**Product**
A lockable 4U rackmount chassis for an ATX server, sold without board, power supply or drives.

**Who needs it**
Small system builders and IT departments who fit standard parts themselves and keep the machine in a shared room.

**Goals**
- Only a keyholder reaches power, reset, two USB ports, two audio jacks and the front drives. Lamps for power, sleep and disk stay visible.
- When open, the front lets every drive tray run out and stays clear of the unit below.
- Dust is caught at the front, and cleaning needs no tools.
- Full-height and low expansion cards stay seated in transport.
- All touchable metal is earthed.

**Must fit**
- EIA-310 rack: panel 482.6 x 177 mm, screws 465.1 mm apart, 450 mm opening. Rails or a shelf are bought separately.
- Boards: ATX 305 x 244 mm, and up to 330 mm deep; 6.35 mm free beneath; I/O opening 158.75 x 44.45 mm; seven card slots at 20.32 mm.
- Supply: ATX PS/2, 150 x 86 mm face.
- Drives: three 5.25-inch (146 x 41.3 mm) and one 3.5-inch at the front; six 3.5-inch disks (101.6 x 26.1 x 147 mm) inside.

**Targets**
- 20,000 a year.
- At most 500 mm deep behind the rack face and 60 mm in front of it.
- Empty mass at most 9 kg; fitted, up to 23 kg.
- Pulled from the rack by hand; 250 N sideways on one grip does no damage.
- 250 W from board, cards and disks warms the air by at most 15 K, front to back, even with another unit directly above. The supply cools itself.

**Use**
Indoors, in dusty offices and equipment rooms. Disks are changed with the machine off; a screwdriver is acceptable.

**Making**
We are an enclosure maker with cutting, pressing, folding, welding, machining and assembly. Regular suppliers do coating, plating, casting, extrusion, plastics, electronics and standard hardware.

# The design

**More length than the case has**

The depth limit decides the layout. Laid end to end, a 330 mm board, 147 mm disks, a 25 mm fan, 18 mm for the front and 16 mm at the rear come to 536 mm, against 500 allowed. So the board must run under the drives.

Cages standing on the floor would block it. I hang them from a deck 159.2 mm up, formed by a central partition and a ledge on each side. The case can then be 450 mm deep. A long board gets 35.6 mm above it under the disks, but only 12.7 mm under the 5.25-inch cage.

Six disks lying flat in one stack would need about 164 mm of height and fill the case to the lid. Standing on edge at 27.4 mm pitch, they take the same 164 mm across, where there is room. They share one cage, which lifts out after four screws once the lid is off. The three large bays hang on the right, with the upright 3.5-inch bay fixed to their cage.

**The rear wall**

The board leaves 108 mm to the right-hand side. A supply lying flat needs 150 mm, so it stands on its side and takes 86 mm. Between the I/O opening and the lid there are 118 mm, which rules out a 120 mm fan. Two 80 mm fans sit side by side there.

The board stands on clinched 8 mm standoffs with 8 mm brass spacers. That leaves 12.0 mm clear over the floor's ribs and 16 - 8 = 8.0 mm over two spare standoffs that serve smaller boards. Standoffs of 10 mm would leave only 6.0 mm there, 0.35 mm too little.

**Air with the lid covered**

250 W at 15 K needs 250 / (1.2 x 1005 x 15) = 0.0138 m³/s. Lid fans alone would fail under another unit, so the rear pair must manage by itself. Two more 80 mm fans in the lid help when the space above is free.

Air enters through 81 eye-shaped perforations, then foam, then 184 round holes of 5 mm. Each perforated sheet has about 3600 mm² open, so the required flow passes at 3.8 m/s. I estimate 18 l/s from the rear pair, a rise of 11.5 K. A bracket behind the front wall takes an optional 120 mm fan for six hot disks.

**Cleaning the filter from the front**

A filter reached by removing the front panel would mean undoing eight screws. Instead, the foam sits in a thin frame that slides sideways in two rails lanced from the front wall. With the door open, it is drawn 200 mm to the right and lifted out through the doorway. Buttons are sunk 2.4 mm so that it passes them.

**A door that opens past level**

A full-width door would cover the intake, so the door closes only the right-hand part. Hinged at the side, it would swing 230 mm into the aisle; hinged low down, it reaches about 128 mm.

At 90 degrees, the rear of the lock would stand at 35.7 mm, above the lowest bay's floor at 31.1 mm. At 95 degrees it drops to about 26 mm, and the lock's face is still 6 mm above the underside of the case. Slotted quadrants folded from the door's sides run on two stop screws and set that angle.

Door, pane and lock weigh about 0.35 kg with their centre some 65 mm from the pivots, which gives 0.22 Nm. A wave washer on each pivot brakes the door. A bought cam lock catches behind a strike, and smoked windows show the lamps.

**Grips inside a 450 mm opening**

A handle on the ear would cover the rack screws. I put each grip in front of the case's edge and run a solid tail back under the ear. Ear, washer and screw head bring the width to 449.4 mm.

The handles are ABS. Screws clamped on plastic would loosen as it creeps, so they clamp through steel sleeves. For 250 N sideways, 42.5 mm ahead of the case, the tail at the front screws sees 250 x 53 / (160.6 x 4.2² / 6) = 28 MPa; ABS yields at about 40. At the edges of the sleeves' holes the stress about doubles, past yield. The front screws then pull 250 x 69.5 / 16.5 = 1050 N between them on the 0.8 mm side sheet.

**Thin steel, stiffened by shape**

The outer shell and end walls have about 0.74 m² of sheet. At 0.8 mm that is 4.6 kg; at 1.2 mm it would be 7.0 kg, leaving too little of the 9 kg for cages, fans and ears. So most parts are 0.8 mm DC01 with folded edges and embossed ribs, powder coated. The rear wall is 1.0 mm, the door 1.2 mm and the ears 2.0 mm.

At 20,000 a year, dies pay for the pierced patterns, lances and tapped collars. Most sheet parts run in progressive dies; the deep sides of base and cages are folded on the brake. This asks for one thickness per part, inside radii of one thickness and reliefs at corners. Slot covers are zinc plated.

Handles, their covers and the card pressers are moulded; the deep handles have draft. Pane, foam and filter frame are cut with steel-rule dies.

**Holding the cards**

A bracket screw holds only one end of a card. A bar across the case carries nylon pressers, which slide down onto the cards' upper edges and are clamped. Five short ones suit full-height cards and two long ones suit low cards. The bar has 14 places at half the slot pitch.

**Earth through paint**

Powder coat insulates. Lid and fascia therefore touch the sides through bare dimples 0.4 mm deep, which also bridge the play of the lap. Toothed washers sit under the lid and ear screws. The door's pivots can't be trusted as a contact, so a copper strap joins door and fascia.

The supply brings the earth, but paint on its seat or the dimples' would cut it off. The coater masks both, and four toothed washers, not yet in the model, come in the box for the supply's screws. Hatch, bay cover, blanks and the drive cage that carries them are masked where their screws clamp them, as are the faces they bear on. So are the ledge under the slot covers and the front wall under the buttons' nuts. Caps keep paint off the strap's two weld studs, and plugs keep it out of the weld nuts through which the ears are earthed.

On the pane, which creeps like the handles, the lock's nut would loosen. A steel ring through the pane, 1.5 mm thick, takes its clamping force and bears on a masked spot of the door, which earths the lock.

**Bought parts**

These are the lock and its ring, fans, push buttons, screws, washers, sleeves, weld nuts, standoffs, spacers, plugs and earth terminals. The front ports and lamps share one small circuit board, which is still drawn without them.

**Order of assembly**

Nuts and standoffs go in first. Partition, front wall and rear wall are spot welded to the base, and the frame is coated. Ledges, port board, buttons, slot covers and rear fans follow. The filter goes in, then the fascia with its door already hung, then handles, sleeves and ears. Drive cage, fan bracket, disk cage and card bar drop in from above. The lid is set down, slid 5 mm forward onto a tab and screwed.

**Check against the brief**

- Rack fit: panel met; 482.6 x 177 mm, with slots for screws 465.1 mm apart. The fit in the opening isn't proven: 449.4 mm in 450 mm leaves only 0.3 mm a side for paint and folding scatter. These must be added up; lower screw heads may be needed.
- Depth and projection: met; 448 of 500 mm behind the rack face and 52 of 60 mm in front of it.
- Supply, slots and drives: met; 86 x 150 mm in a space of 108 x 159 mm, seven slots at 20.32 mm, large bays 147 mm wide at 42.7 mm pitch, 3.5-inch places 102.4 mm wide.
- Boards: met for ATX size, with 8.0 mm free beneath over the two spare standoffs and 12.0 mm over the floor's ribs. Missed for long boards with tall parts, which will foul the 5.25-inch cage; three spacers for their front row must be added too. Coolers under the lid fans are limited to 133 mm. Will the buyer accept 12.7 mm over that corner of a long board, or give up a 5.25-inch bay?
- Empty mass: estimated at 7.5 kg; to be tested by weighing.
- Fitted mass, 23 kg: to be tested on rails. The ears alone must not carry it.
- Pulling out and 250 N sideways: the handle's solid tail yields at its holes by calculation, with about 56 MPa against 40. A stronger plastic or a steel core is to be worked out; the hollow loop and the side sheet round the front screws are to be tested.
- Cooling: to be tested with the lid covered. With one rear fan stopped, I expect the rise to exceed 15 K; the fans need a speed lead to report it.
- Dust: tool-free cleaning met. Some air bypasses the foam through the seams, so these need sealing strips.
- Locked front, free trays: met, with the open lock at 26 mm and the lowest bay's floor at 31.1 mm. Visible lamps: their holes lie behind a window, but lamps and ports must still be added to the board. The open door and its lock stay clear of the unit below, but a key left in the lock would hang lower, so the lock lets its key out when open. Whether the door stays where it is let go is to be tested.
- Cards: missed for cards shorter than about 115 mm, which don't reach the pressers; longer ones are to be tested in transport. Cards about 75 to 95 mm high fall between the two pressers. The pressers need a foot that reaches back over short cards; its length and stiffness are to be worked out.
- Earthing: to be tested by resistance, contact by contact.
- Volume: the processes suit 20,000 a year, but press, brake and assembly times are to be worked out; not costed.

The seams have no shielding fingers. Base, lid, rear wall, fascia and door leave the press with square edges, so the coater's order asks for them to be brushed to 0.2 mm. All other sheet parts, which the buyer handles too, get the same before coating or plating.

The pressers' feet aren't in the model below yet. I hold its release for them, for the other open points above and for the buyer's answer on long boards.

design.py (build123d, millimetres) builds the pieces and their assembly, and ends with product, the parts list, where each made piece names the folder of its shop programs. Its other words: bodies: what moves as one, the first standing still; joins: how the copies of a body hold; joints: a tree, each at 0 in the pose drawn; stops: copies that meet at the end of a range; cables: drawn only; order: each copy with the way it comes from, and how far; show: about six seconds of the product at work; carries: the load of its use; yearly: how many are made in a year; spec: the ratings, loads, sizes and flows of such a product; tools: tool points with their payload. Part 1 of 2:

FILE: design.py
"""4U rackmount ATX server chassis: pressed steel, black powder coat."""
import math

from build123d import *


# Sheet: every bend has an inside radius of one thickness
T, REAR_T, DOOR_T, EAR_T = 0.8, 1.0, 1.2, 2.0
BEND = 2 * T  # from a flange's outer face to the start of its radius
RELIEF = 1.5
M3_CLEAR, M4_CLEAR, COLLAR_H = 4.0, 4.5, 1.0
FIT, LAP_PLAY = 0.4, 0.4  # room for powder coat and scatter: across a hole, and a side where lid and fascia lap the sides
NUTS, NUT_PILOT = {3: (7.5, 3, 4.7), 4: (9, 3.5, 6)}, 0.5  # weld nuts to DIN 929: across flats, height, hole
TOOTHED = {3: (3.2, 6, 0.4), 4: (4.3, 8, 0.5)}  # earthing washers to DIN 6798: bore, outside, thickness

# Shell
WIDTH, HEIGHT, DEPTH = 430, 177, 450
MID, SIDE, INSIDE, CEILING = HEIGHT / 2, WIDTH / 2 - T, WIDTH / 2 - 2 * T, HEIGHT - T
OUTSIDE, NOSE_Y = WIDTH / 2 + LAP_PLAY, 3  # the sides run on under the fascia
FRONT_Y, REAR_Y, FLANGE = 18, 436, 18  # inner faces of the end walls
WALL_H, LIP_W, LIP_Y = 172, 11, 142
LID_SKIRT, LID_HEEL, LID_YS, LID_Z, REAR_FLANGE_Z = 17, 8, (135, 318), 165, 155
CATCH_Z, CATCH_W, CATCH_L = 172, 16, 4  # the front wall's tab, which enters a slot in the lid's front flange
RAIL_YS = [50 + 91 * i for i in range(5)]  # M4, for slide rails
FLOOR_RIBS, FLOOR_RIB_L, FLOOR_RIB_W, FLOOR_RIB_H = [(0, 213), (-105, 232), (105, 232), (0, 251)], 180, 10, 3.2

# Ears, to EIA-310: 482.6 wide, the oblongs take screws 465.1 apart
PANEL_W, EAR_X, EAR_LEG = 482.6, 220, 156
FASCIA_FIX, WALL_FIX = (10.5, 70), (27, 38)  # the ears' screws: from the front, and from the middle
SLEEVE_D, SLEEVE_L = 8, EAR_X - SIDE - T  # the screws clamp through steel sleeves in the handle's tail
EAR_HOLE_X, EAR_HOLE_L, EAR_HOLES = 233.5, 11, [(38.1, 7.5), (50.8, 8.5), (61, 7.5)]

# Handle: a hollow loop with a cover, and a tail under the ear
HANDLE_W, HANDLE_OUT, HANDLE_FLAT, HANDLE_FALL, HANDLE_SLANT, TAIL_L = 13.5, 50, 27, 3, 21, 34
GRIP, BACK_BAR, HANDLE_WALL, COVER_T, COVER_RIM, DRAFT = 15, 9, 2.6, 1.8, 1.3, 1
TAIL_T, COVE = EAR_X - OUTSIDE - FIT, 1.5  # solid, and clear of the lid

# Intake
EYES_X, EYES, EYE_PITCH, EYE_R, EYE_RISE, EYE_ARC, EYE_SLOT, PUPIL = -116, 9, 15.2, 9, 4.8, 72, 1.6, 2.4
RIB_OFF, RIB_L, RIB_W, RIB_H = 77, 134, 3.5, 1.6
INLET, INLET_R, INLET_PITCH, INLET_HOLE = (EYES_X, 94), 52, 10, 5
WING_OFF, WING_PITCH, WING_HOLES = 74.5, 6.5, (3, 16)  # a further field of holes on each side
FILTER_W, FILTER_H, FILTER_T, FRAME_T, FRAME_RIM, FILTER_OUT = 176, 120, 3, 1, 7, 200  # so far out, it lifts from the door's mouth
TRACK_L, TRACK_W, FILTER_PLAY, FILTER_LEAD, PULL_Z, PULL_L = 160, 12, 0.8, (12, 4), (92, 114), 15

# Door and lock
DOOR_X, MOUTH_W, SILL_Z, LINTEL_Z, GAP, SILL_GAP = 89.5, 232, 21.5, 166, 0.8, 1.5
JAMB, DOOR_LIP, STRIKE_W, STRIKE_H = 12.5, 6.6, 40, 7
PIVOT_Y, PIVOT_Z, PIVOT_D, SHOULDER = 7, 30, 4, 3
DOOR_OPEN, STAY_R, STAY_RIM, STAY_END = 95, 36, 6.5, 5.5  # a slotted quadrant on each side runs on a stop screw
WINDOW_X, WINDOW_Z, WINDOW_R = (-99, 82), (52, 139), 3.5
BAR_X, BAR_W, BAR_LEAN = -10, 42, 30  # the slanted bar, at the windows' top
PANE_T, PANE_LAP = 1.5, 7
LOCK_Z, LOCK_D, LOCK_FLAT, LOCK_HEAD, LOCK_FACE, LOCK_OUT, PLUG_D = 145, 16, 13.5, 22, 17.5, 6, 12
LOCK_L, CAM_L, CAM_W, CAM_T = 8, 20, 13, 2  # a short lock, whose cam clears the drives' bezels
RING_BORE, RING_D = 16.2, 20  # the lock's nut clamps on a steel ring that passes through the pane
STRAP_DOOR, STRAP_FASCIA, STUD_FLANGE, LUG_T, LUG_L, LUG_D = (192.5, 56), (165, 11), 1, 0.75, 9, 3.3  # the door's earth strap

# Fans: 80 mm with holes 71.5 apart, 120 mm with holes 105 apart
FAN, FAN_T, FAN_PITCH, FAN_BORE, FAN_HUB, FAN_HOLE = 80, 25, 71.5, 76.4, 35, 4.3
GRILLE_R, GRILLE_SLOTS, GRILLE_PITCH, GRILLE_W = 38, 11, 6.5, 3.2
LID_FANS = [(-120, 376), (30, 376)]
REAR_FANS = [(-3, 105), (78, 105)]
BIG_PITCH, BIG_BORE, FAN_CLEAR, SINK_D = 105, 116, 5.2, 6.3

# The deck: partition and ledges, on which the cages lie
DECK, PARTITION_X, PARTITION_END, DECK_START, TENON_Z = 159.2, 5, 177, FRONT_Y + 0.5, (140, 152)
MIDDLE_X, LEFT_X, RIGHT_X, BRACKET_ROW, PLATE_ROWS, CAGE_ROWS = -2, -205, 198, 31, (54, 122), (63, 122)  # rows of screws
LEDGE_H, LEDGE_Z, LEFT_YS, RIGHT_YS, SPARE_HOLES = 24, 151, (42, 108), (42, 156), [(156, 142), (432, 155)]
BRACKET_Y, BRACKET_X, BRACKET_FOOT, FINGER_D = FRONT_Y + FAN_T + 0.5, (INLET[0] - 71, INLET[0] + 71), 30, 16

# Disk cage: six 3.5-inch disks (101.6 x 26.1) on edge, side holes 6.35 from their base and 60 apart
DISKS, DISK_PITCH, DISK_W, DISK_H, DISK_HOLE = 6, 27.4, 102.4, 26.1, 6.35
CAGE_X, CAGE_Y, DISK_ROWS, PAD_H = -104.5, (45, 135), (63, 123), 1
CAGE_HALF, CAGE_MID = DISKS * DISK_PITCH / 2 + T, sum(DISK_ROWS) / 2
CAGE_Z = DECK - DISK_W - 2 * PAD_H - T
VENT_Y, VENT_Z, VENT_PITCH, VENT_D, PANEL_HOLES = 90, 106, 7.2, 3.5, 122

# Drive cage: three 5.25-inch bays (146 x 41.3, bezels 148 x 42.3 x 5, flush with the wall), holes 10 and 21.8 up, 47.4 and 126.6 back
BAY_X, BAY_W, BAY_H, BAY_PITCH, BAY_Y, BAY_L, BEZEL_ROOM = 117, 147, 41.3, 42.7, FRONT_Y + 4, 153, 1.3
BLANK_PLAY, BLANK_BACK = 0.3, 13
BAY_ZS = [DECK - BAY_PITCH * i for i in (3, 2, 1)]
DRIVE_UP, DRIVE_BACK, TAB_YS, TAB_W = (10, 21.8), (47.4, 126.6), (BAY_Y + 8, BAY_Y + BAY_L - 8), 16

# The upright 3.5-inch bay, to SFF-8301: side holes 101.6 apart, bottom holes 98.4 from the far side; 111 is for card readers
SMALL_X, SMALL_W, SMALL_Z = 22, 26.5, 105
SMALL_BACK, BOTTOM_BACK, BOTTOM_UP = (21, 81, 111, 122.6), (33.6, 65.4, 109.8), 98.4

# Main board, to ATX: holes from the card-side and rear edges, I/O opening 158.75 x 44.45
ATX_X, ATX_Y, STANDOFF_H, STANDOFF_D, SPACER_H = -200, REAR_Y - 2, 8, 4.2, 8
ATX_HOLES = [(ATX_X + x, ATX_Y - y) for x, first in ((16.5, 10.2), (141, 10.2), (298.5, 33)) for y in (first, 165.1, 237.5)]
OTHER_HOLES = [(x, ATX_Y - 322.6) for x, _ in ATX_HOLES[::3]] + [(ATX_X + 95.25, y) for _, y in ATX_HOLES[:2]]  # extended and micro boards
ATX_TOP = STANDOFF_H + SPACER_H + 1.57
IO_X, IO_Z, IO_W, IO_H = ATX_X + 148.5, ATX_TOP - 3.81, 158.75, 44.45

# Cards, to PCI: brackets 120 x 18.42 at 20.32
SLOT_PITCH, COVER_L, COVER_W, TONGUE_W, TONGUE_L, SLOT_W = 20.32, 120, 18.42, 10.2, 7.3, 14
SLOT_XS = [ATX_X + 13.2 + SLOT_PITCH * i for i in range(7)]
CARD_LEDGE, POCKET_Z, SLOT_L, SLOT_DOWN = ATX_TOP + 104.8, 8, 91, 55  # the ports lie 10.2 to 100 under the ledge
LEDGE_X, HATCH_H = (SLOT_XS[0] - 8, SLOT_XS[-1] + 15), 21  # the hatch lets a bracket's tongue rise over the main board
CARD_XS = [SLOT_XS[0] + 7.1 + SLOT_PITCH / 2 * i for i in range(14)]
CROSS_Y, CROSS_W, CLAMP_Z, KEY_DOWN, KEY_W = 326, 14, 151, 9, 3  # a key under each screw keeps its presser upright
PRESSER_W, PRESSER_T, PRESSER_UP, PRESSER_TRAVEL, PRESSER_SLOT = 11, 3, 24, 20, 3.4
PRESSER_DOWN, LONG_DOWN = 19, 59  # for cards 111.15 and 68.9 high

# Supply, to ATX PS/2: 150 x 86, standing on its side
PSU_X, PSU_Z, PSU_HOLES = 120, 3.2, [(16, 6), (80, 6), (80, 144), (6, 120)]
PSU_MOUTH = [(4, 12), (74, 12), (74, 138), (12, 138), (12, 112), (4, 112)]

# Controls behind the door
PORT_Z, PORT_L, PORT_W, PORT_T, PORT_OFF = 32, 84, 36, 1.6, 6
PORT_X = PARTITION_X - PORT_OFF
USB_AT, JACK_AT, PORT_HOLES = (10, 28), (43, 54), [(19, 20), (60, 20)]
LAMP_AT, LAMP_UP, LAMP_HOLE = (65, 72, 79), 2.5, 4  # 3 mm right-angle lamps on the board, behind the door's window
HARNESS_AT, HARNESS_ROW, SWITCH_AT = (13, 38, 61), 31, [(79, 20), (79, 28)]
OVERHANG = DECK_START - FRONT_Y + T  # the sockets end flush with the front wall, the lamps behind it
USB_BACK, JACK_BACK, LAMP_BACK = 13 - OVERHANG, 8.8 - OVERHANG, 5.7
BUTTON_X, BUTTON_ZS, BUTTON_D, BUTTON_TRAVEL, BUTTON_SINK = -11, (145, 125), 12, 1.5, 2.4  # sunk, so that the filter passes

UP, DOWN, RIGHT, LEFT, REAR, FRONT = (0, 0, 1), (0, 0, -1), (1, 0, 0), (-1, 0, 0), (0, 1, 0), (0, -1, 0)
BOTH = (-1, 1)
RISING, HANGING = (Align.CENTER, Align.CENTER, Align.MIN), (Align.CENTER, Align.CENTER, Align.MAX)


def facing(way, points, along=None):
    return [Plane(point, x_dir=along, z_dir=way) for point in points]


def on_sides(half, points, centre=0):
    """Places that face outward on both sides, at (y, z)."""
    return [Plane((centre + s * half, y, z), z_dir=(s, 0, 0)) for s in BOTH for y, z in points]


def upright(y, x=0, z=0):
    return Plane((x, y, z), x_dir=RIGHT, z_dir=FRONT)


def square(centres, pitch):
    return [(x + i * pitch / 2, y + j * pitch / 2) for x, y in centres for i in BOTH for j in BOTH]


# Where the pieces lie
FASCIA, DOOR, FRONT_WALL, REAR_WALL = upright(T), upright(DOOR_T, DOOR_X), upright(FRONT_Y), upright(REAR_Y + REAR_T)
LID, ON_DECK, UNDER_DECK = Plane.XY.offset(CEILING), Plane.XY.offset(DECK), Plane.XY.offset(DECK - T)
PARTITION, FAN_BRACKET = Plane.YZ.offset(PARTITION_X - T), upright(BRACKET_Y + T)
DISK_CAGE, CAGE_PLATE = Plane.XY.shift_origin((CAGE_X, 0, 0)).offset(CAGE_Z), ON_DECK.shift_origin((CAGE_X, 0, DECK))
DRIVE_CAGE = Plane((BAY_X, 0, BAY_ZS[0] - T))
SMALL_BAY, BAY_COVER = Plane.YZ.offset(SMALL_X - SMALL_W / 2 - T), upright(FRONT_Y - T, SMALL_X, SMALL_Z)
CARD_BAR, FILTER_SEAT = Plane((0, CROSS_Y, WALL_H)), upright(FRONT_Y - T, *INLET)
PORT_BOARD = Plane((PORT_X, DECK_START, PORT_Z), x_dir=UP, z_dir=LEFT)
LOCK = Plane((DOOR_X, 0, LOCK_Z), x_dir=UP, z_dir=FRONT)
EARS = [Plane((s * EAR_X, EAR_T, MID), x_dir=(s, 0, 0), z_dir=FRONT) for s in BOTH]
HANDLES = [Plane((s * EAR_X, 0, MID), x_dir=REAR, z_dir=(-s, 0, 0)) for s in BOTH]
BLANKS = [upright(FRONT_Y, BAY_X, z + BAY_H / 2 + 0.2) for z in BAY_ZS]
SLOT_COVERS = [upright(REAR_Y, x, CARD_LEDGE) for x in SLOT_XS]
HATCH = upright(REAR_Y)
PRESSERS = [upright(CROSS_Y - CROSS_W / 2, x, CLAMP_Z) for x in CARD_XS[::2]]
FANS = facing(DOWN, [(x, y, CEILING) for x, y in LID_FANS], along=FRONT) + [upright(REAR_Y, x, z) for x, z in REAR_FANS]
BUTTONS = [upright(FRONT_Y - T + BUTTON_SINK, BUTTON_X, z) for z in BUTTON_ZS]
STUDS = [Plane((x, y, z), x_dir=way, z_dir=REAR) for (x, z), y, way in ((STRAP_DOOR, DOOR_T, DOWN), (STRAP_FASCIA, T, RIGHT))]
LUGS = [place.offset(STUD_FLANGE) for place in STUDS]
FLOOR_STANDOFFS = facing(UP, [(x, y, 0) for x, y in ATX_HOLES + OTHER_HOLES])
PORT_STANDOFFS = facing(LEFT, [(PARTITION_X, DECK_START + v, PORT_Z + u) for u, v in PORT_HOLES])
PLUGS = facing(REAR, [(x, 400, T + 2.55) for x in (-168, -150, *range(-134, -100, 7))], along=RIGHT)  # USB, audio, and five for the panel
FAN_PLUGS = facing(FRONT, [(x, 380, T + 2.5) for x in (-70, 85, -3, 70)], along=RIGHT)

# Screws, at the underside of their heads
LID_SEATS = on_sides(SIDE + T, [(y, LID_Z) for y in LID_YS])  # seats: the floors of the dimples by which lid and fascia bear on the sides
NOSE_SEATS, WALL_SEATS = (on_sides(SIDE + T, [(y, MID + s * z) for s in BOTH]) for y, z in (FASCIA_FIX, WALL_FIX))
EAR_SEATS = NOSE_SEATS + WALL_SEATS
EAR_WASHERS = [place.offset(SLEEVE_L + EAR_T) for place in EAR_SEATS]
LID_SCREWS, EAR_SCREWS = [place.offset(TOOTHED[3][2]) for place in LID_SEATS], [place.offset(TOOTHED[4][2]) for place in EAR_WASHERS]
LEFT_SCREWS = facing(LEFT, [(-SIDE, y, LEDGE_Z) for y in LEFT_YS])
RIGHT_SCREWS = facing(RIGHT, [(SIDE, y, LEDGE_Z) for y in RIGHT_YS])
BRACKET_SCREWS = facing(UP, [(x, BRACKET_ROW, DECK + T) for x in (LEFT_X, -15)])
PLATE_SCREWS = facing(UP, [(x, y, DECK + T) for x in (LEFT_X, MIDDLE_X) for y in PLATE_ROWS])
CAGE_SCREWS = facing(UP, [(CAGE_X + s * (CAGE_HALF + 5.5), y, DECK + T) for s in BOTH for y in CAGE_ROWS])
TAB_SCREWS = facing(UP, [(x, y, DECK + T) for x in (MIDDLE_X, RIGHT_X) for y in TAB_YS])
BLANK_SCREWS = on_sides(BAY_W / 2 + T, [(BAY_Y + BLANK_BACK, z + up) for z in BAY_ZS for up in DRIVE_UP], BAY_X)
SMALL_SCREWS = facing(UP, [(SMALL_X + 4, BAY_Y + y, DECK + T) for y in (55, 122)])
COVER_SCREWS = facing(FRONT, [(SMALL_X, FRONT_Y - 2 * T, SMALL_Z + 57)])
PSU_SCREWS = facing(REAR, [(PSU_X + x, REAR_Y + REAR_T, PSU_Z + z) for x, z in PSU_HOLES])  # they come with the supply
BAR_SCREWS = facing(UP, [(s * (SIDE - 6), CROSS_Y, WALL_H + T) for s in BOTH])
PORT_SCREWS = [place.offset(PORT_OFF + PORT_T) for place in PORT_STANDOFFS]
SLOT_SCREWS = facing(UP, [(x + COVER_W / 2, REAR_Y + 5.1, CARD_LEDGE + T) for x in SLOT_XS])
HATCH_SCREWS = facing(REAR, [(x, REAR_Y + REAR_T, CARD_LEDGE + HATCH_H + 6) for x in SLOT_XS[1::4]])
CLAMP_SEATS = facing(FRONT, [(x, CROSS_Y - CROSS_W / 2 - PRESSER_T, CLAMP_Z) for x in CARD_XS])
CLAMP_SCREWS = CLAMP_SEATS[::2]
TOP_FAN_SCREWS = facing(UP, [(x, y, HEIGHT) for x, y in square(LID_FANS, FAN_PITCH)])
REAR_FAN_SCREWS = facing(REAR, [(x, REAR_Y + REAR_T, z) for x, z in square(REAR_FANS, FAN_PITCH)])
JAMB_SEATS = [Plane((DOOR_X + s * MOUTH_W / 2, PIVOT_Y, PIVOT_Z + up), z_dir=(-s, 0, 0)) for up in (0, STAY_R) for s in BOTH]  # two pivots, two stops
PIVOTS = [place.offset(SHOULDER + NUT_PILOT - T) for place in JAMB_SEATS]  # each shoulder seats on its weld nut
WAFER_SCREWS = LEFT_SCREWS + RIGHT_SCREWS + BRACKET_SCREWS + CAGE_SCREWS + BLANK_SCREWS + SMALL_SCREWS + COVER_SCREWS + BAR_SCREWS + HATCH_SCREWS
HEX_SCREWS = PLATE_SCREWS + TAB_SCREWS + SLOT_SCREWS + CLAMP_SCREWS + PORT_SCREWS
FAN_SCREWS = TOP_FAN_SCREWS + REAR_FAN_SCREWS
WELD_NUTS = [p.offset(-sheets * T) for sheets, seats in ((2, NOSE_SEATS), (3, WALL_SEATS)) for p in seats]


# Sheet-metal features. Each works on the part being built, whose plate lies on z = 0.

FORMS = []  # kind, place and sizes of the forms drawn, for the toolmaker


def area(x0, x1, y0, y1, radius=0, mode=Mode.ADD):
    with Locations(((x0 + x1) / 2, (y0 + y1) / 2)):
        RectangleRounded(x1 - x0, y1 - y0, radius, mode=mode) if radius else Rectangle(x1 - x0, y1 - y0, mode=mode)


def rounded(points, radius):
    with BuildSketch() as shape:
        Polygon(*points, align=None)
        fillet(shape.vertices(), radius)
    return shape.sketch


def flange(side, at, span, high, lip=None, t=T):
    """A fold on the side "+x", "-y", ...: its outer face at `at`, its tip at z = high; a second fold runs on to `lip`."""
    out = int(side[0] + "1")
    middle, tip = at - out * t / 2, high - (0 if lip is None else math.copysign(t / 2, high))
    path = [(at - 3 * out * t, t / 2), (middle, t / 2), (middle, tip)] + ([] if lip is None else [(lip, tip)])
    with BuildPart() as fold:
        with BuildSketch(Plane.XZ.offset(-span[1]) if side[1] == "x" else Plane.YZ.offset(span[0])):
            with BuildLine():
                FilletPolyline(*path, radius=1.5 * t)
            trace(line_width=t)
        extrude(amount=span[1] - span[0])
    add(fold.part)


def hem(places, length):
    """An open hem that starts on each place's x axis, and rolls out along its y and up over the sheet."""
    with BuildPart() as fold:
        with BuildSketch(Plane.YZ):
            with BuildLine():
                arc = CenterArc((0, T), 1.5 * T, -90, 180)
                Line(arc @ 1, arc @ 1 - (2 * T, 0))
            trace(line_width=T)
        extrude(amount=length / 2, both=True)
    with Locations(*places):
        add(fold.part)


def seen_from(frame, places):
    return [frame.location.inverse() * place.location for place in places]


def holes(frame, screws, d=M3_CLEAR):
    with Locations(*seen_from(frame, screws)):
        Cylinder(d / 2, 19, mode=Mode.SUBTRACT)


def form(kind, places, metal, room, **sizes):
    """A form rises along each place's z from the face on which the place lies."""
    with Locations(*places):
        add(metal)
        add(room, mode=Mode.SUBTRACT)
    FORMS.extend((kind, place, sizes) for place in places)


def collars(frame, screws, grip, size=3, t=T):
    """Tapped collars, drawn away from screws whose heads bear `grip` above this sheet."""
    with BuildPart() as metal:
        Cylinder((size + t) / 2, COLLAR_H, align=RISING)
    with BuildPart() as room:
        Cylinder(size / 2, 2 * (t + COLLAR_H))
    places = [Plane(place * Pos(0, 0, -grip - t) * Rot(180, 0, 0)) for place in seen_from(frame, screws)]
    form("extrude", places, metal.part, room.part, tap=size, h=COLLAR_H)


def emboss(places, l, w, h):
    with BuildPart() as metal:
        with BuildSketch():
            SlotOverall(l + 2 * h, w + 2 * h)
        extrude(amount=h, taper=45)
    form("emboss", places, metal.part, Pos(0, 0, -T) * metal.part, l=l, w=w, r=w / 2, h=h)


def dimples(frame, seats, d, hole):
    """Bare contact pads, which bridge the play of a lap at its screws."""
    with BuildPart() as metal:
        Cone(d / 2 + LAP_PLAY, d / 2, LAP_PLAY, align=RISING)
    places = [Plane(place * Pos(0, 0, LAP_PLAY - T) * Rot(180, 0, 0)) for place in seen_from(frame, seats)]
    form("emboss", places, metal.part, Pos(0, 0, -T) * metal.part, d=d, h=LAP_PLAY)
    with Locations(*places):
        Cylinder(hole / 2, 4 * T, mode=Mode.SUBTRACT)

def fan_holes(frame, screws):
    seats = [Plane(place) for place in seen_from(frame, screws)]
    with Locations(*seats):
        CounterSinkHole(FAN_CLEAR / 2, SINK_D / 2, 2 * T, 90)
    FORMS.extend(("countersink", seat, dict(d=SINK_D, hole=FAN_CLEAR, cone=90)) for seat in seats)


def lances(places, section, t=T, **sizes):
    """Tabs that are sheared on three sides and pushed up into `section`."""
    with BuildPart() as metal:
        with BuildSketch(Plane.YZ):
            Polygon(*section, align=None)
        extrude(amount=sizes["w"] / 2, both=True)
    with BuildPart() as room:
        Box(sizes["w"], sizes["l"], t, align=HANGING)
        add(metal.part, mode=Mode.SUBTRACT)
    form("lance", places, metal.part, room.part, **sizes)


def guides(places, l, w):
    a, b = -l / 2 - T / 2, -l / 2 + T / 2
    lances(places, [(a, -T), (b, -T), (b, l - T / 2), (a, l - T / 2)], l=l, w=w, rise=90)


def hooks(places, l, w, h, t=T):
    top = [(-l / 2, 0), (h - l / 2, h), (l / 2 - h * (math.sqrt(2) - 1), h)]
    lances(places, [(u, v - t) for u, v in top] + top[::-1], t, l=l, w=w, h=h)

def grille():
    """Slots in a circle, for an 80 mm fan."""
    with BuildSketch() as slots:
        for i in range(GRILLE_SLOTS):
            x = (i - GRILLE_SLOTS // 2) * GRILLE_PITCH
            with Locations((x, 0)):
                SlotOverall(2 * math.sqrt(GRILLE_R**2 - x**2), GRILLE_W, rotation=90)
    return slots.sketch


def disk_seats(way, z):
    """For each disk a pad with a screw slot in both rows, a guide between neighbours, and a stiffening panel."""
    xs = [(i - DISKS / 2) * DISK_PITCH + (DISK_PITCH - DISK_H) / 2 + DISK_HOLE for i in range(DISKS)]
    pads = facing(way, [(x, y, z) for x in xs for y in DISK_ROWS], along=REAR)
    emboss(pads, 13.5, 6.5, PAD_H)
    with BuildSketch(*pads) as slots:
        SlotOverall(11, 4)
    extrude(slots.sketch, 3, both=True, mode=Mode.SUBTRACT)
    roots = [(i - DISKS / 2) * DISK_PITCH for i in range(1, DISKS)]
    guides(facing(way, [(x - 3.5, y, z) for x in roots for y in DISK_ROWS], along=(0, way[2], 0)), 7, 9)
    emboss(facing(-Vector(way), [(0, CAGE_MID, T - z)], along=RIGHT), 152, 28, T)


def lock_hole():
    with BuildSketch() as hole:
        Circle((LOCK_D + FIT) / 2)
        Rectangle(LOCK_FLAT + FIT, LOCK_HEAD, mode=Mode.INTERSECT)
    return Pos(0, LOCK_Z) * hole.sketch


# The shell

def make_base():
    with BuildPart() as base:
        with BuildSketch():
            area(BEND - SIDE, SIDE - BEND, FRONT_Y, DEPTH - BEND)
        extrude(amount=T)
        for s, side in zip(BOTH, ("-x", "+x")):
            flange(side, s * SIDE, (FRONT_Y, DEPTH - BEND), WALL_H - BEND)
            flange(side, s * SIDE, (LIP_Y, REAR_Y - 2), WALL_H, lip=s * (SIDE - LIP_W))
            with BuildSketch(Plane.YZ.offset(s * (SIDE - T / 2))):
                area(NOSE_Y, 2 * FRONT_Y, 3 * BEND, WALL_H - BEND, 2)
            extrude(amount=T / 2, both=True)
        holes(Plane.XY, NOSE_SEATS, NUTS[4][2])
        holes(Plane.XY, WALL_SEATS, M4_CLEAR + FIT)
        holes(Plane.XY, LEFT_SCREWS + RIGHT_SCREWS + facing(RIGHT, [(SIDE, y, z) for y, z in SPARE_HOLES]))
        holes(Plane.XY, FLOOR_STANDOFFS, STANDOFF_D)
        collars(Plane.XY, LID_SEATS, T)
        collars(Plane.XY, BAR_SCREWS, T)
        collars(Plane.XY, on_sides(SIDE, [(y, MID) for y in RAIL_YS]), 0, size=4)
        emboss(facing(UP, [(PSU_X + x, REAR_Y - 72, T) for x in (15, 71)], along=REAR), 110, 8, PSU_Z - T)  # the supply's seat
        emboss(facing(UP, [(x, y, T) for x, y in FLOOR_RIBS], along=RIGHT), FLOOR_RIB_L, FLOOR_RIB_W, FLOOR_RIB_H)
    return base.part


def make_front_wall():
    edge, top, bays, sill = INSIDE - BEND, CATCH_Z - BEND, BAY_W / 2 + BEZEL_ROOM, BAY_ZS[0] - T
    with BuildPart() as wall:
        with BuildSketch():
            area(-edge, edge, T + BEND, DECK)
            Polygon((10 - edge, DECK), (edge - 10, DECK), (edge - 20, top), (20 - edge, top), align=None)
            area(BAY_X - bays, BAY_X + bays, sill - BEND - 0.5, DECK, 0.7, Mode.SUBTRACT)
            for x in (DOOR_X + s * (MOUTH_W / 2 - GAP - DOOR_T / 2) for s in BOTH):  # for the door's quadrants
                area(x - 2, x + 2, PIVOT_Z - 2 * STAY_END, PIVOT_Z + STAY_R + STAY_RIM, 1, Mode.SUBTRACT)
            area(PARTITION_X - T - FIT / 2, PARTITION_X + FIT / 2, TENON_Z[0] - FIT, TENON_Z[1] + FIT, mode=Mode.SUBTRACT)
            area(SMALL_X - SMALL_W / 2, SMALL_X + SMALL_W / 2, SMALL_Z - DISK_W / 2, SMALL_Z + DISK_W / 2, 1, Mode.SUBTRACT)
            grid = GridLocations(INLET_PITCH, INLET_PITCH, 10, 10).local_locations
            with Locations(*[Pos(INLET) * spot for spot in grid if spot.position.length < INLET_R]):
                Circle(INLET_HOLE / 2, mode=Mode.SUBTRACT)
            with Locations(*[(INLET[0] + s * WING_OFF, INLET[1]) for s in BOTH]):
                with GridLocations(WING_PITCH, WING_PITCH, *WING_HOLES):
                    Circle(INLET_HOLE / 2, mode=Mode.SUBTRACT)
            with Locations((PORT_X - PORT_T, PORT_Z)):
                with Locations(*[(-3.6, z) for z in USB_AT]):
                    RectangleRounded(9, 15.5, 1, mode=Mode.SUBTRACT)  # USB type A
                with Locations(*[(-2.5, z) for z in JACK_AT]):
                    Circle(4, mode=Mode.SUBTRACT)  # 3.5 mm jack
                with Locations(*[(-LAMP_UP, z) for z in LAMP_AT]):
                    Circle(LAMP_HOLE / 2, mode=Mode.SUBTRACT)
        extrude(amount=T)
        for s, side in zip(BOTH, ("-x", "+x")):
            flange(side, s * INSIDE, (T + BEND + RELIEF, DECK - LEDGE_H - 1), -FLANGE)
        flange("-y", T, (RELIEF - edge, edge - RELIEF), -FLANGE)
        flange("+y", CATCH_Z, (-CATCH_W / 2, CATCH_W / 2), -CATCH_L)
        flange("+y", sill, (BAY_X - bays + RELIEF, BAY_X + bays - RELIEF), -9)  # carries the drive cage's floor
        holes(FRONT_WALL, WALL_SEATS, NUTS[4][2])
        collars(FRONT_WALL, COVER_SCREWS, T)
        emboss(facing(DOWN, [(BUTTON_X, sum(BUTTON_ZS) / 2, 0)], along=REAR), 38, 18, BUTTON_SINK)
        holes(FRONT_WALL, BUTTONS, BUTTON_D + FIT)
        rise = T + FILTER_T + FRAME_T + FILTER_PLAY  # the filter's two rails, which run up to the jamb, and its end stop
        along, across = INLET[0] + (FILTER_W - TRACK_L) / 2 - 1, FILTER_H / 2 + rise - TRACK_W / 2
        hooks([Plane((along, INLET[1] + s * across, T), x_dir=(-s, 0, 0)) for s in BOTH], TRACK_W, TRACK_L, rise)
        guides([Plane((INLET[0] - (FILTER_W + T + rise) / 2, INLET[1], T), x_dir=REAR)], rise, 6)
    return wall.part


def make_rear_wall():
    bend, deep = 2 * REAR_T, REAR_Y + REAR_T - (DEPTH - BEND)
    edge = INSIDE - bend
    with BuildPart() as wall:
        with BuildSketch():
            area(-edge, edge, T + bend, CEILING - bend)
            area(IO_X, IO_X + IO_W, IO_Z, IO_Z + IO_H, 0.9, Mode.SUBTRACT)
            area(LEDGE_X[0] - RELIEF, LEDGE_X[1] + RELIEF, CARD_LEDGE - bend - 1, CARD_LEDGE + HATCH_H, 0.7, Mode.SUBTRACT)
            with Locations(*[(x, CARD_LEDGE - SLOT_DOWN) for x in SLOT_XS]):
                RectangleRounded(SLOT_W, SLOT_L, 2, mode=Mode.SUBTRACT)
            with Locations(*REAR_FANS):
                add(grille(), mode=Mode.SUBTRACT)
            with Locations((PSU_X, PSU_Z)):
                add(rounded(PSU_MOUTH, 3), mode=Mode.SUBTRACT)
        extrude(amount=REAR_T)
        for s, side in zip(BOTH, ("-x", "+x")):
            flange(side, s * INSIDE, (T + bend + RELIEF, REAR_FLANGE_Z), deep, t=REAR_T)
        flange("-y", T, (RELIEF - edge, edge - RELIEF), deep, t=REAR_T)
        flange("+y", CEILING, (LEDGE_X[1] + 5, edge - RELIEF), deep, t=REAR_T)  # leaves room for a driver over the slots
        flange("+y", CARD_LEDGE, LEDGE_X, -10, t=REAR_T)
        holes(REAR_WALL, HATCH_SCREWS + PSU_SCREWS)
        fan_holes(REAR_WALL, REAR_FAN_SCREWS)
        collars(REAR_WALL, SLOT_SCREWS, T, t=REAR_T)
        pockets = [Plane((x + s * 4.4, POCKET_Z, REAR_T), x_dir=(0, s, 0)) for x in SLOT_XS for s in BOTH]
        hooks(pockets, 6, 3, 2.5, REAR_T)  # a pair for each bracket's tongue
    return wall.part


def make_hatch():  # shuts the rear wall over the brackets' tabs
    with BuildPart() as hatch:
        with BuildSketch():
            area(LEDGE_X[0] - 6, LEDGE_X[1] + 6, CARD_LEDGE + T + FIT, CARD_LEDGE + HATCH_H + 12, 1.5)
        extrude(amount=T)
        collars(HATCH, HATCH_SCREWS, REAR_T)
    return hatch.part


def make_lid():
    edge, start = OUTSIDE - BEND, FRONT_Y + 0.3
    with BuildPart() as lid:
        with BuildSketch():
            area(-edge, edge, start + BEND, DEPTH - BEND)
            with Locations(*LID_FANS):
                add(grille(), mode=Mode.SUBTRACT)
        extrude(amount=T)
        for s, side in zip(BOTH, ("-x", "+x")):
            flange(side, s * OUTSIDE, (start + BEND + RELIEF, DEPTH - BEND - RELIEF), T - LID_SKIRT)
        flange("+y", DEPTH, (RELIEF - edge, edge - RELIEF), T - LID_HEEL)
        flange("-y", start, (RELIEF - edge, edge - RELIEF), T - LID_SKIRT)  # laps the front wall and stands on the deck
        with BuildSketch(upright(start, z=-CEILING)):
            with Locations((0, CATCH_Z - T / 2)):
                SlotOverall(CATCH_W + 4, T + 2 * FIT)
            with Locations((SMALL_X, HEIGHT - LID_SKIRT)):  # clears the bay cover's screw
                RectangleRounded(8, 10, 1)
        extrude(amount=-T, mode=Mode.SUBTRACT)
        dimples(LID, LID_SEATS, 7.2, M3_CLEAR)
        fan_holes(LID, TOP_FAN_SCREWS)
    return lid.part


def make_fascia():
    edge, deep = OUTSIDE - BEND, T - FRONT_Y
    left, right = DOOR_X - MOUTH_W / 2, DOOR_X + MOUTH_W / 2
    with BuildSketch() as eye:
        for s in BOTH:
            SlotArc(Edge.make_circle(EYE_R, Plane((0, s * (EYE_RISE - EYE_R))), s * 90 - EYE_ARC / 2, s * 90 + EYE_ARC / 2), EYE_SLOT)
        Circle(PUPIL / 2)
    with BuildPart() as fascia:
        with BuildSketch():
            area(-edge, edge, BEND, HEIGHT - BEND)
            area(left - BEND, right + BEND, SILL_Z, LINTEL_Z, 0.5, Mode.SUBTRACT)
            area(DOOR_X - STRIKE_W / 2 - RELIEF, DOOR_X + STRIKE_W / 2 + RELIEF, MID, LINTEL_Z + BEND + 0.5, 0.5, Mode.SUBTRACT)
        extrude(amount=T)
        for s, side, jamb in zip(BOTH, ("-x", "+x"), ("+x", "-x")):
            flange(side, s * OUTSIDE, (BEND + RELIEF, HEIGHT - BEND - RELIEF), deep)
            flange(side, s * OUTSIDE, (MID - WALL_FIX[1] - 8, MID + WALL_FIX[1] + 8), T - TAIL_L)
            flange(jamb, DOOR_X + s * MOUTH_W / 2, (SILL_Z + RELIEF, LINTEL_Z - RELIEF), T - JAMB)
        flange("-y", 0, (RELIEF - edge, edge - RELIEF), deep)
        flange("+y", HEIGHT, (RELIEF - edge, edge - RELIEF), deep)
        # The strike stops the door with its front, and the cam catches behind it
        flange("-y", LINTEL_Z, (DOOR_X - STRIKE_W / 2, DOOR_X + STRIKE_W / 2), -DOOR_LIP, lip=LINTEL_Z - STRIKE_H)
        dimples(FASCIA, EAR_SEATS, SLEEVE_D + 1, M4_CLEAR + FIT)
        holes(FASCIA, PIVOTS, NUTS[3][2])
        emboss(facing(UP, [(EYES_X + s * RIB_OFF, MID, T) for s in BOTH], along=REAR), RIB_L, RIB_W, RIB_H)
        with BuildSketch():
            with Locations((EYES_X, MID)):
                with GridLocations(EYE_PITCH, EYE_PITCH, EYES, EYES):
                    add(eye.sketch)
        extrude(amount=T, mode=Mode.SUBTRACT)
    return fascia.part


def make_door():
    half, low, high, bend = MOUTH_W / 2 - GAP, SILL_Z + SILL_GAP, LINTEL_Z - GAP, 2 * DOOR_T
    (x0, x1), (z0, z1), lean = WINDOW_X, WINDOW_Z, math.tan(math.radians(BAR_LEAN))
    with BuildSketch() as quadrant:
        Circle(STAY_R + STAY_RIM)
        area(-2 * STAY_R, 2 * STAY_R, -2 * STAY_R, PIVOT_Y - bend - RELIEF, mode=Mode.INTERSECT)
        with Locations(Rot(0, 0, 90 - DOOR_OPEN)):
            area(-STAY_END, 2 * STAY_R, -2 * STAY_R, 2 * STAY_R, mode=Mode.INTERSECT)
        fillet(quadrant.vertices().sort_by(Axis.X)[:2], 1.5)
    with BuildPart() as door:
        with BuildSketch():
            area(bend - half, half - bend, low + bend, high - bend)
            add(rounded([(x0, z0), (BAR_X + (z1 - z0) * lean, z0), (BAR_X, z1), (x0, z1)], WINDOW_R), mode=Mode.SUBTRACT)
            add(rounded([(BAR_X + BAR_W, z1), (x1, z1 - (x1 - BAR_X - BAR_W) / lean), (x1, z1)], WINDOW_R), mode=Mode.SUBTRACT)
            add(lock_hole(), mode=Mode.SUBTRACT)
        extrude(amount=DOOR_T)
        for s, side in zip(BOTH, ("-x", "+x")):
            flange(side, s * half, (low + bend, high - bend), DOOR_T - JAMB, t=DOOR_T)
        for side, at in (("-y", low), ("+y", high)):
            flange(side, at, (bend + RELIEF - half, half - bend - RELIEF), DOOR_T - DOOR_LIP, t=DOOR_T)
        cheeks = [Plane((s * (half - DOOR_T / 2), PIVOT_Z, DOOR_T - PIVOT_Y), x_dir=REAR, z_dir=RIGHT) for s in BOTH]
        with BuildSketch(*cheeks):
            add(quadrant.sketch)
        extrude(amount=DOOR_T / 2, both=True)
        with BuildSketch(*cheeks):
            Circle((PIVOT_D + FIT) / 2)
            SlotArc(Edge.make_circle(STAY_R, Plane.XY, math.degrees(FIT / 2 / STAY_R) - DOOR_OPEN, 0), PIVOT_D + FIT)
        extrude(amount=DOOR_T, both=True, mode=Mode.SUBTRACT)
    return door.part


def make_pane():
    with BuildPart() as pane:
        with BuildSketch():
            area(WINDOW_X[0] - PANE_LAP, WINDOW_X[1] + PANE_LAP, WINDOW_Z[0] - PANE_LAP, LOCK_Z + 13, 3)
            with Locations((0, LOCK_Z)):
                Circle(RING_D / 2 + 0.25, mode=Mode.SUBTRACT)
        extrude(amount=PANE_T)
    return pane.part


def filter_outline():
    """Tapered at the end that leads into the rails."""
    x, y, (back, down) = FILTER_W / 2, FILTER_H / 2, FILTER_LEAD
    half = [(x, y), (back - x, y), (-x, y - down)]
    return rounded(half + [(u, -v) for u, v in half[::-1]], 3)


def make_dust_filter():
    with BuildPart() as pad:
        extrude(filter_outline(), FILTER_T, UP)
    return pad.part


def make_filter_frame():  # drawn out by its tab when the door is open, and shut in by the door's quadrant
    tip = FILTER_W / 2 + PULL_L
    with BuildPart() as frame:
        with BuildSketch():
            add(filter_outline())
            area(FILTER_W / 2 - FRAME_RIM, tip, PULL_Z[0] - INLET[1], PULL_Z[1] - INLET[1], 4)
            RectangleRounded(FILTER_W - 2 * FRAME_RIM, FILTER_H - 2 * FRAME_RIM, 4, mode=Mode.SUBTRACT)
            with Locations((tip - 7.5, sum(PULL_Z) / 2 - INLET[1])):
                SlotOverall(14, 8, rotation=90, mode=Mode.SUBTRACT)
        extrude(amount=FRAME_T)
    return frame.part


def make_ear():
    with BuildPart() as ear:
        with BuildSketch():
            area(2 * EAR_T, PANEL_W / 2 - EAR_X, -MID, MID, 3)
            for z, high in EAR_HOLES:
                with Locations(*[(EAR_HOLE_X - EAR_X, s * z) for s in BOTH]):
                    SlotOverall(EAR_HOLE_L, high, mode=Mode.SUBTRACT)
        extrude(amount=EAR_T)
        flange("-x", 0, (-EAR_LEG / 2, EAR_LEG / 2), EAR_T - TAIL_L, t=EAR_T)
        holes(EARS[1], EAR_WASHERS, M4_CLEAR)
    return ear.part


def handle_outline(end=0, inset=0):
    half = [(u, MID) for u in sorted({end, 0}, reverse=True)] + [(-HANDLE_FLAT, MID - HANDLE_FALL), (-HANDLE_OUT, MID - HANDLE_SLANT)]
    with BuildSketch() as outline:
        Polygon(*half, *[(u, -v) for u, v in half[::-1]], align=None)
        if inset:
            offset(amount=-inset, kind=Kind.INTERSECTION)
        fillet(outline.vertices().filter_by_position(Axis.X, -HANDLE_OUT - 1, -BACK_BAR), 6 - inset)
        fillet(outline.vertices().group_by(Axis.X)[-1], 0.8)
    return outline.sketch

def handle_window(outset=0):
    half = [(-BACK_BAR, MID - GRIP), (-2 * BACK_BAR, MID - GRIP), (GRIP - HANDLE_OUT, MID - GRIP - 12)]
    window = rounded(half + [(u, -v) for u, v in half[::-1]], 3)
    return Sketch([Face(window.wire().offset_2d(outset))]) if outset else window

def make_handle():
    with BuildPart() as hollow:
        extrude(Pos(0, 0, HANDLE_W) * handle_outline(inset=HANDLE_WALL), HANDLE_W - HANDLE_WALL, DOWN, taper=DRAFT)
        extrude(Pos(0, 0, HANDLE_W) * handle_window(HANDLE_WALL), HANDLE_W - HANDLE_WALL, DOWN, taper=-DRAFT, mode=Mode.SUBTRACT)
        fillet(hollow.faces().sort_by(Axis.Z)[0].edges(), 0.7)
    with BuildPart() as handle:
        extrude(Pos(0, 0, TAIL_T) * handle_outline(TAIL_L), TAIL_T, DOWN, taper=DRAFT)
        extrude(Pos(0, 0, TAIL_T) * handle_outline(), HANDLE_W - TAIL_T, UP, taper=DRAFT)
        for way, deep in ((DOWN, TAIL_T), (UP, HANDLE_W - TAIL_T)):
            extrude(Pos(0, 0, TAIL_T) * handle_window(), deep, way, taper=-DRAFT, mode=Mode.SUBTRACT)
        fillet(handle.faces().sort_by(Axis.Z)[0].edges(), 0.7)
        with BuildSketch(Plane.XZ):  # a cove at the tail's root, in which the fascia's corner lies
            area(-COVE, COVE, TAIL_T - COVE, TAIL_T + COVE)
            with Locations((COVE, TAIL_T + COVE)):
                Circle(COVE, mode=Mode.SUBTRACT)
        extrude(amount=MID - 2 * COVE, both=True)
        add(hollow.part, mode=Mode.SUBTRACT)
        with BuildSketch(Plane.XY.offset(HANDLE_W)):  # the cover's seat
            add(handle_outline(inset=COVER_RIM))
            add(handle_window(COVER_RIM), mode=Mode.SUBTRACT)
        extrude(amount=-COVER_T, mode=Mode.SUBTRACT)
        with Locations(*[(y, s * z, TAIL_T) for y, z in (FASCIA_FIX, WALL_FIX) for s in BOTH]):  # pads that bear on the fascia round the sleeves
            Cylinder(6.5, FIT, align=RISING)
            Cone(SLEEVE_D / 2 + 0.05, SLEEVE_D / 2 + 0.2, 2 * TAIL_T, mode=Mode.SUBTRACT)
    return handle.part


def make_handle_cover():
    with BuildPart() as cover:
        with BuildSketch():
            add(handle_outline(inset=COVER_RIM + 0.2))
            add(handle_window(COVER_RIM + 0.2), mode=Mode.SUBTRACT)
        extrude(amount=COVER_T)
    return cover.part


# Inside

def make_partition():
    front, foot, notch = FRONT_Y + BEND, T + BEND, 100
    with BuildPart() as partition:
        with BuildSketch():
            area(front, notch, foot, DECK - BEND)
            area(front, PARTITION_END, BAY_ZS[0], DECK - BEND)  # a long board passes beneath
            area(FRONT_Y - T, front, *TENON_Z)  # steadies the top in the front wall
        extrude(amount=T)
        flange("+y", DECK, (front, PARTITION_END), -13)
        flange("+y", DECK, (front, BRACKET_Y - 2), -25)
        flange("-y", T, (FRONT_Y + FLANGE + 2, notch), -14)
        flange("-x", FRONT_Y, (foot + RELIEF, 40), 15)
        collars(PARTITION, [p for p in BRACKET_SCREWS + PLATE_SCREWS + TAB_SCREWS if abs(p.origin.X) < 20], T)
        holes(PARTITION, PORT_STANDOFFS, STANDOFF_D)
    return partition.part


def ledge(s, inner, end, screws):
    with BuildPart() as angle:
        with BuildSketch():
            area(*sorted((inner, s * (INSIDE - BEND))), DECK_START, end)
        extrude(amount=T)
        flange("+x" if s > 0 else "-x", s * INSIDE, (DECK_START, end), T - LEDGE_H)
        collars(UNDER_DECK, screws + [p for p in BRACKET_SCREWS + PLATE_SCREWS + TAB_SCREWS if s * p.origin.X > 20], T)
    return angle.part


def make_left_ledge():
    return ledge(-1, LEFT_X + 6, 127, LEFT_SCREWS)


def make_right_ledge():
    return ledge(1, RIGHT_X - 5, PARTITION_END, RIGHT_SCREWS)


def make_fan_bracket():
    deep, finger = BRACKET_Y + T - DECK_START, BRACKET_Y + T - BRACKET_ROW
    with BuildPart() as bracket:
        with BuildSketch():
            area(*BRACKET_X, BRACKET_FOOT, DECK - T)
            with Locations(INLET):
                Circle(BIG_BORE / 2, mode=Mode.SUBTRACT)
        extrude(amount=T)
        flange("+y", DECK + T, BRACKET_X, deep)
        with BuildSketch(Plane.XZ.offset(-DECK - T)):
            area(LEFT_X - 6, -10, BEND, deep, 2)
        extrude(amount=T)
        with BuildSketch(Plane.XZ.offset(-DECK - T)):
            with Locations((-36, finger), (LEFT_X + 9, finger)):
                Circle(FINGER_D / 2)
            area(LEFT_X - 6, LEFT_X + 7, 0, deep, mode=Mode.SUBTRACT)
        extrude(amount=T, mode=Mode.SUBTRACT)
        holes(FAN_BRACKET, BRACKET_SCREWS)
        fan_holes(FAN_BRACKET, facing(REAR, [(x, BRACKET_Y + T, z) for x, z in square([INLET], BIG_PITCH)]))
    return bracket.part


def make_cage_plate():
    left, right, (front, rear) = LEFT_X - 6 - CAGE_X, PARTITION_X - CAGE_X, CAGE_Y
    with BuildPart() as plate:
        with BuildSketch():
            area(left, right, front + BEND, rear - BEND)
        extrude(amount=T)
        flange("-y", front, (left + 9, right - 14), 5)
        hem([Plane(((left + right) / 2, rear - BEND, T))], right - left)
        disk_seats(DOWN, 0)
        holes(CAGE_PLATE, PLATE_SCREWS + CAGE_SCREWS)
    return plate.part


def make_disk_cage():
    span, high = (CAGE_Y[0] + BEND, CAGE_Y[1] - BEND), DECK - CAGE_Z
    with BuildPart() as cage:
        with BuildSketch():
            area(BEND - CAGE_HALF, CAGE_HALF - BEND, *span)
        extrude(amount=T)
        for s, side in zip(BOTH, ("-x", "+x")):
            flange(side, s * CAGE_HALF, span, high, lip=s * (CAGE_HALF + 10.5))
        flange("-y", CAGE_Y[0], (8 - CAGE_HALF, CAGE_HALF - 8), 4)  # stops the disks short of the fan bracket
        hem([Plane((s * CAGE_HALF, span[1], high / 2), x_dir=(0, 0, -s), z_dir=(s, 0, 0)) for s in BOTH], high - 20)  # ends clear of the brake's tools
        disk_seats(UP, T)
        holes(Plane.XY, facing(UP, [(s * PANEL_HOLES / 2, CAGE_MID, 0) for s in BOTH]), 3)
        with BuildSketch(Plane.YZ):
            with Locations(*[(VENT_Y + i * VENT_PITCH, VENT_Z - CAGE_Z + j * VENT_PITCH) for i in range(-4, 5) for j in range(abs(i) - 4, 5 - abs(i))]):
                Circle(VENT_D / 2)
        extrude(amount=CAGE_HALF, both=True, mode=Mode.SUBTRACT)
        collars(DISK_CAGE, CAGE_SCREWS, T)
    return cage.part


def make_drive_cage():
    half, span, floor = BAY_W / 2 + T, (BAY_Y, BAY_Y + BAY_L), BAY_ZS[0] - T
    high = DECK + T - floor
    with BuildPart() as cage:
        with BuildSketch():
            area(BEND - half, half - BEND, *span)
        extrude(amount=T)
        flange("+x", half, span, high, lip=RIGHT_X + 4.5 - BAY_X)
        flange("-x", -half, span, high, lip=PARTITION_X + 2 - BAY_X)
        with BuildSketch(Plane.XY.offset(high)):
            with Locations(*[(MIDDLE_X + 4 - BAY_X, y) for y in TAB_YS]):
                RectangleRounded(20, TAB_W, 3)
        extrude(amount=-T)
        with BuildSketch(Plane.XY.offset(high)):
            with Locations(*[(p.origin.X - BAY_X, p.origin.Y) for p in TAB_SCREWS]):
                SlotOverall(8, M3_CLEAR, rotation=90)
        extrude(amount=-T, mode=Mode.SUBTRACT)
        with BuildSketch(Plane.YZ):
            with Locations(*[(BAY_Y + back, z + up - floor) for z in BAY_ZS for up in DRIVE_UP for back in DRIVE_BACK]):
                SlotOverall(8, M3_CLEAR)
        extrude(amount=half, both=True, mode=Mode.SUBTRACT)
        holes(DRIVE_CAGE, BLANK_SCREWS + SMALL_SCREWS)
        runners = [Plane((s * BAY_W / 2, BAY_Y + back, z - floor - T / 2 - 3), x_dir=(0, s, 0), z_dir=(-s, 0, 0)) for s in BOTH for z in BAY_ZS[1:] for back in (90, 142)]
        guides(runners, 6, 14)  # the upper drives slide on these
    return cage.part


def make_bay_blank():
    x, y = BAY_W / 2 - BLANK_PLAY, BAY_H / 2
    end = x - BEND - RELIEF
    with BuildPart() as blank:
        with BuildSketch():
            Rectangle(2 * (x - BEND), 2 * (y - BEND))
        extrude(amount=T)
        for s, side in zip(BOTH, ("-x", "+x")):
            flange(side, s * x, (BEND - y, y - BEND), -26)
            flange("-y", -y, sorted((s * 7, s * end)), -6)
        flange("+y", y, (-end, end), -6)
        collars(BLANKS[0], [p for p in BLANK_SCREWS if p.origin.Z < BAY_ZS[1]], T + BLANK_PLAY)
    return blank.part


def make_small_bay():
    span, low = (BAY_Y + 2, BAY_Y + BAY_L - 16), SMALL_Z - DISK_W / 2 - T
    with BuildPart() as bay:
        with BuildSketch():
            area(*span, low + BEND, DECK - BEND)
            with Locations(*[(BAY_Y + back, low + T + BOTTOM_UP) for back in BOTTOM_BACK]):  # hold the drive's upper edge
                SlotOverall(9, 4.5, mode=Mode.SUBTRACT)
            with Locations(*[(BAY_Y + back, z + sum(DRIVE_UP) / 2) for z in BAY_ZS[1:] for back in (BLANK_BACK, *DRIVE_BACK)]):
                SlotCenterToCenter(DRIVE_UP[1] - DRIVE_UP[0], 10, rotation=90, mode=Mode.SUBTRACT)  # a driver's way to the large bays' screws
        extrude(amount=T)
        flange("+y", DECK, span, SMALL_W)
        flange("-y", low, span, SMALL_W)
        with BuildSketch(Plane.XZ.offset(-low)):
            with Locations(*[(BAY_Y + back, T + DISK_HOLE) for back in SMALL_BACK]):
                SlotOverall(9, 4.5)
        extrude(amount=-T, mode=Mode.SUBTRACT)
        collars(SMALL_BAY, SMALL_SCREWS, T)
    return bay.part


def make_bay_cover():
    with BuildPart() as cover:
        with BuildSketch():
            RectangleRounded(SMALL_W + 5, DISK_W + 21, 2)
            with Locations((0, 38), (0, 3)):
                Circle(4, mode=Mode.SUBTRACT)
        extrude(amount=T)
        holes(BAY_COVER, COVER_SCREWS)
        hooks(facing(DOWN, [(0, -DISK_W / 2 - 1, 0)], along=RIGHT), 6, 10, 2 * T + FIT / 2)  # catches behind the wall
    return cover.part


def make_card_bar():
    half, span = CROSS_W / 2, (LIP_W + 1 - SIDE, SIDE - LIP_W - 1)
    with BuildPart() as bar:
        with BuildSketch():
            area(-INSIDE, INSIDE, BEND - half, half - BEND)
        extrude(amount=T)
        flange("+y", half, span, -10)
        flange("-y", -half, span, -10)
        flange("-y", -half, (CARD_XS[0] - 8, CARD_XS[-1] + 8), CLAMP_Z - KEY_DOWN - 3 - WALL_H)
        holes(CARD_BAR, BAR_SCREWS)
        collars(CARD_BAR, CLAMP_SEATS, PRESSER_T)
        guides(facing(FRONT, [(x, -half, CLAMP_Z - KEY_DOWN + 1.5 - WALL_H) for x in CARD_XS], along=RIGHT), 3, KEY_W)
    return bar.part


def make_card_presser(down=PRESSER_DOWN):
    with BuildPart() as presser:
        with BuildSketch():
            area(-PRESSER_W / 2, PRESSER_W / 2, -down, PRESSER_UP, 1.5)
            with Locations((0, -down)):  # a fork for the card's edge
                Polygon((-3, 0), (3, 0), (0.8, 3), (-0.8, 3), align=None, mode=Mode.SUBTRACT)
            with Locations((0, PRESSER_TRAVEL / 2)):
                SlotOverall(PRESSER_TRAVEL + PRESSER_SLOT, PRESSER_SLOT, rotation=90, mode=Mode.SUBTRACT)
            area(-PRESSER_SLOT / 2, PRESSER_SLOT / 2, -KEY_DOWN - T / 2 - 0.1, 1, 0.3, Mode.SUBTRACT)
        extrude(amount=PRESSER_T)
    return presser.part


def make_long_presser():
    return make_card_presser(LONG_DOWN)


def make_slot_cover():
    half, shoulder, tab = COVER_W / 2, TONGUE_L - COVER_L, (2.54 - COVER_W / 2, COVER_W / 2 + 3.17)
    foot = [(TONGUE_W / 2 - 1, -COVER_L), (TONGUE_W / 2, 1 - COVER_L), (TONGUE_W / 2, shoulder), (half, shoulder + 4.1)]
    with BuildPart() as cover:
        with BuildSketch():
            Polygon(*foot, (half, -7), (tab[1], -4), (tab[1], -T), (tab[0], -T), (tab[0], -14), (-half, -16.5), *[(-x, y) for x, y in foot[::-1]], align=None)
        extrude(amount=T)
        flange("+y", T, tab, -10.6)
        with BuildSketch(Plane.XZ):
            with Locations((half + 3, -5.1)):
                SlotCenterToCenter(6, 4.4)
        extrude(amount=-T, mode=Mode.SUBTRACT)
        emboss(facing(UP, [(0, -COVER_L / 2, T)], along=REAR), 82, 6, T)
    return cover.part


def make_port_board():
    with BuildPart() as board:
        with BuildSketch():
            area(0, PORT_L, 0, PORT_W)
            with Locations(*PORT_HOLES):
                Circle(1.6, mode=Mode.SUBTRACT)
            with Locations(*[(u, JACK_BACK + peg) for u in JACK_AT for peg in (-4.3, 2.7)]):
                Circle(0.75, mode=Mode.SUBTRACT)
        extrude(amount=PORT_T)
    return board.part


# Bought parts

def hexagon(across, z, high):
    with BuildPart() as prism:
        with BuildSketch(Plane.XY.offset(z)):
            RegularPolygon(across / 2, 6, major_radius=False)
        extrude(amount=high)
    return prism.part


def cross_recess(top):
    with Locations((0, 0, top)):
        for turn in (0, 90):
            Box(3.2, 0.8, 2, rotation=(0, 0, turn), mode=Mode.SUBTRACT)


def make_wafer_screw():
    with BuildPart() as screw:
        Cylinder(3.3, 1.2, align=RISING)
        fillet(screw.edges().sort_by(Axis.Z)[-1], 0.8)
        Cylinder(1.5, 4, align=HANGING)
        cross_recess(1.2)
    return screw.part


def make_hex_screw():
    with BuildPart() as screw:
        Cylinder(3.7, 0.7, align=RISING)
        add(hexagon(5.5, 0, 3))
        Cylinder(1.5, 6, align=HANGING)
        cross_recess(3)
    return screw.part
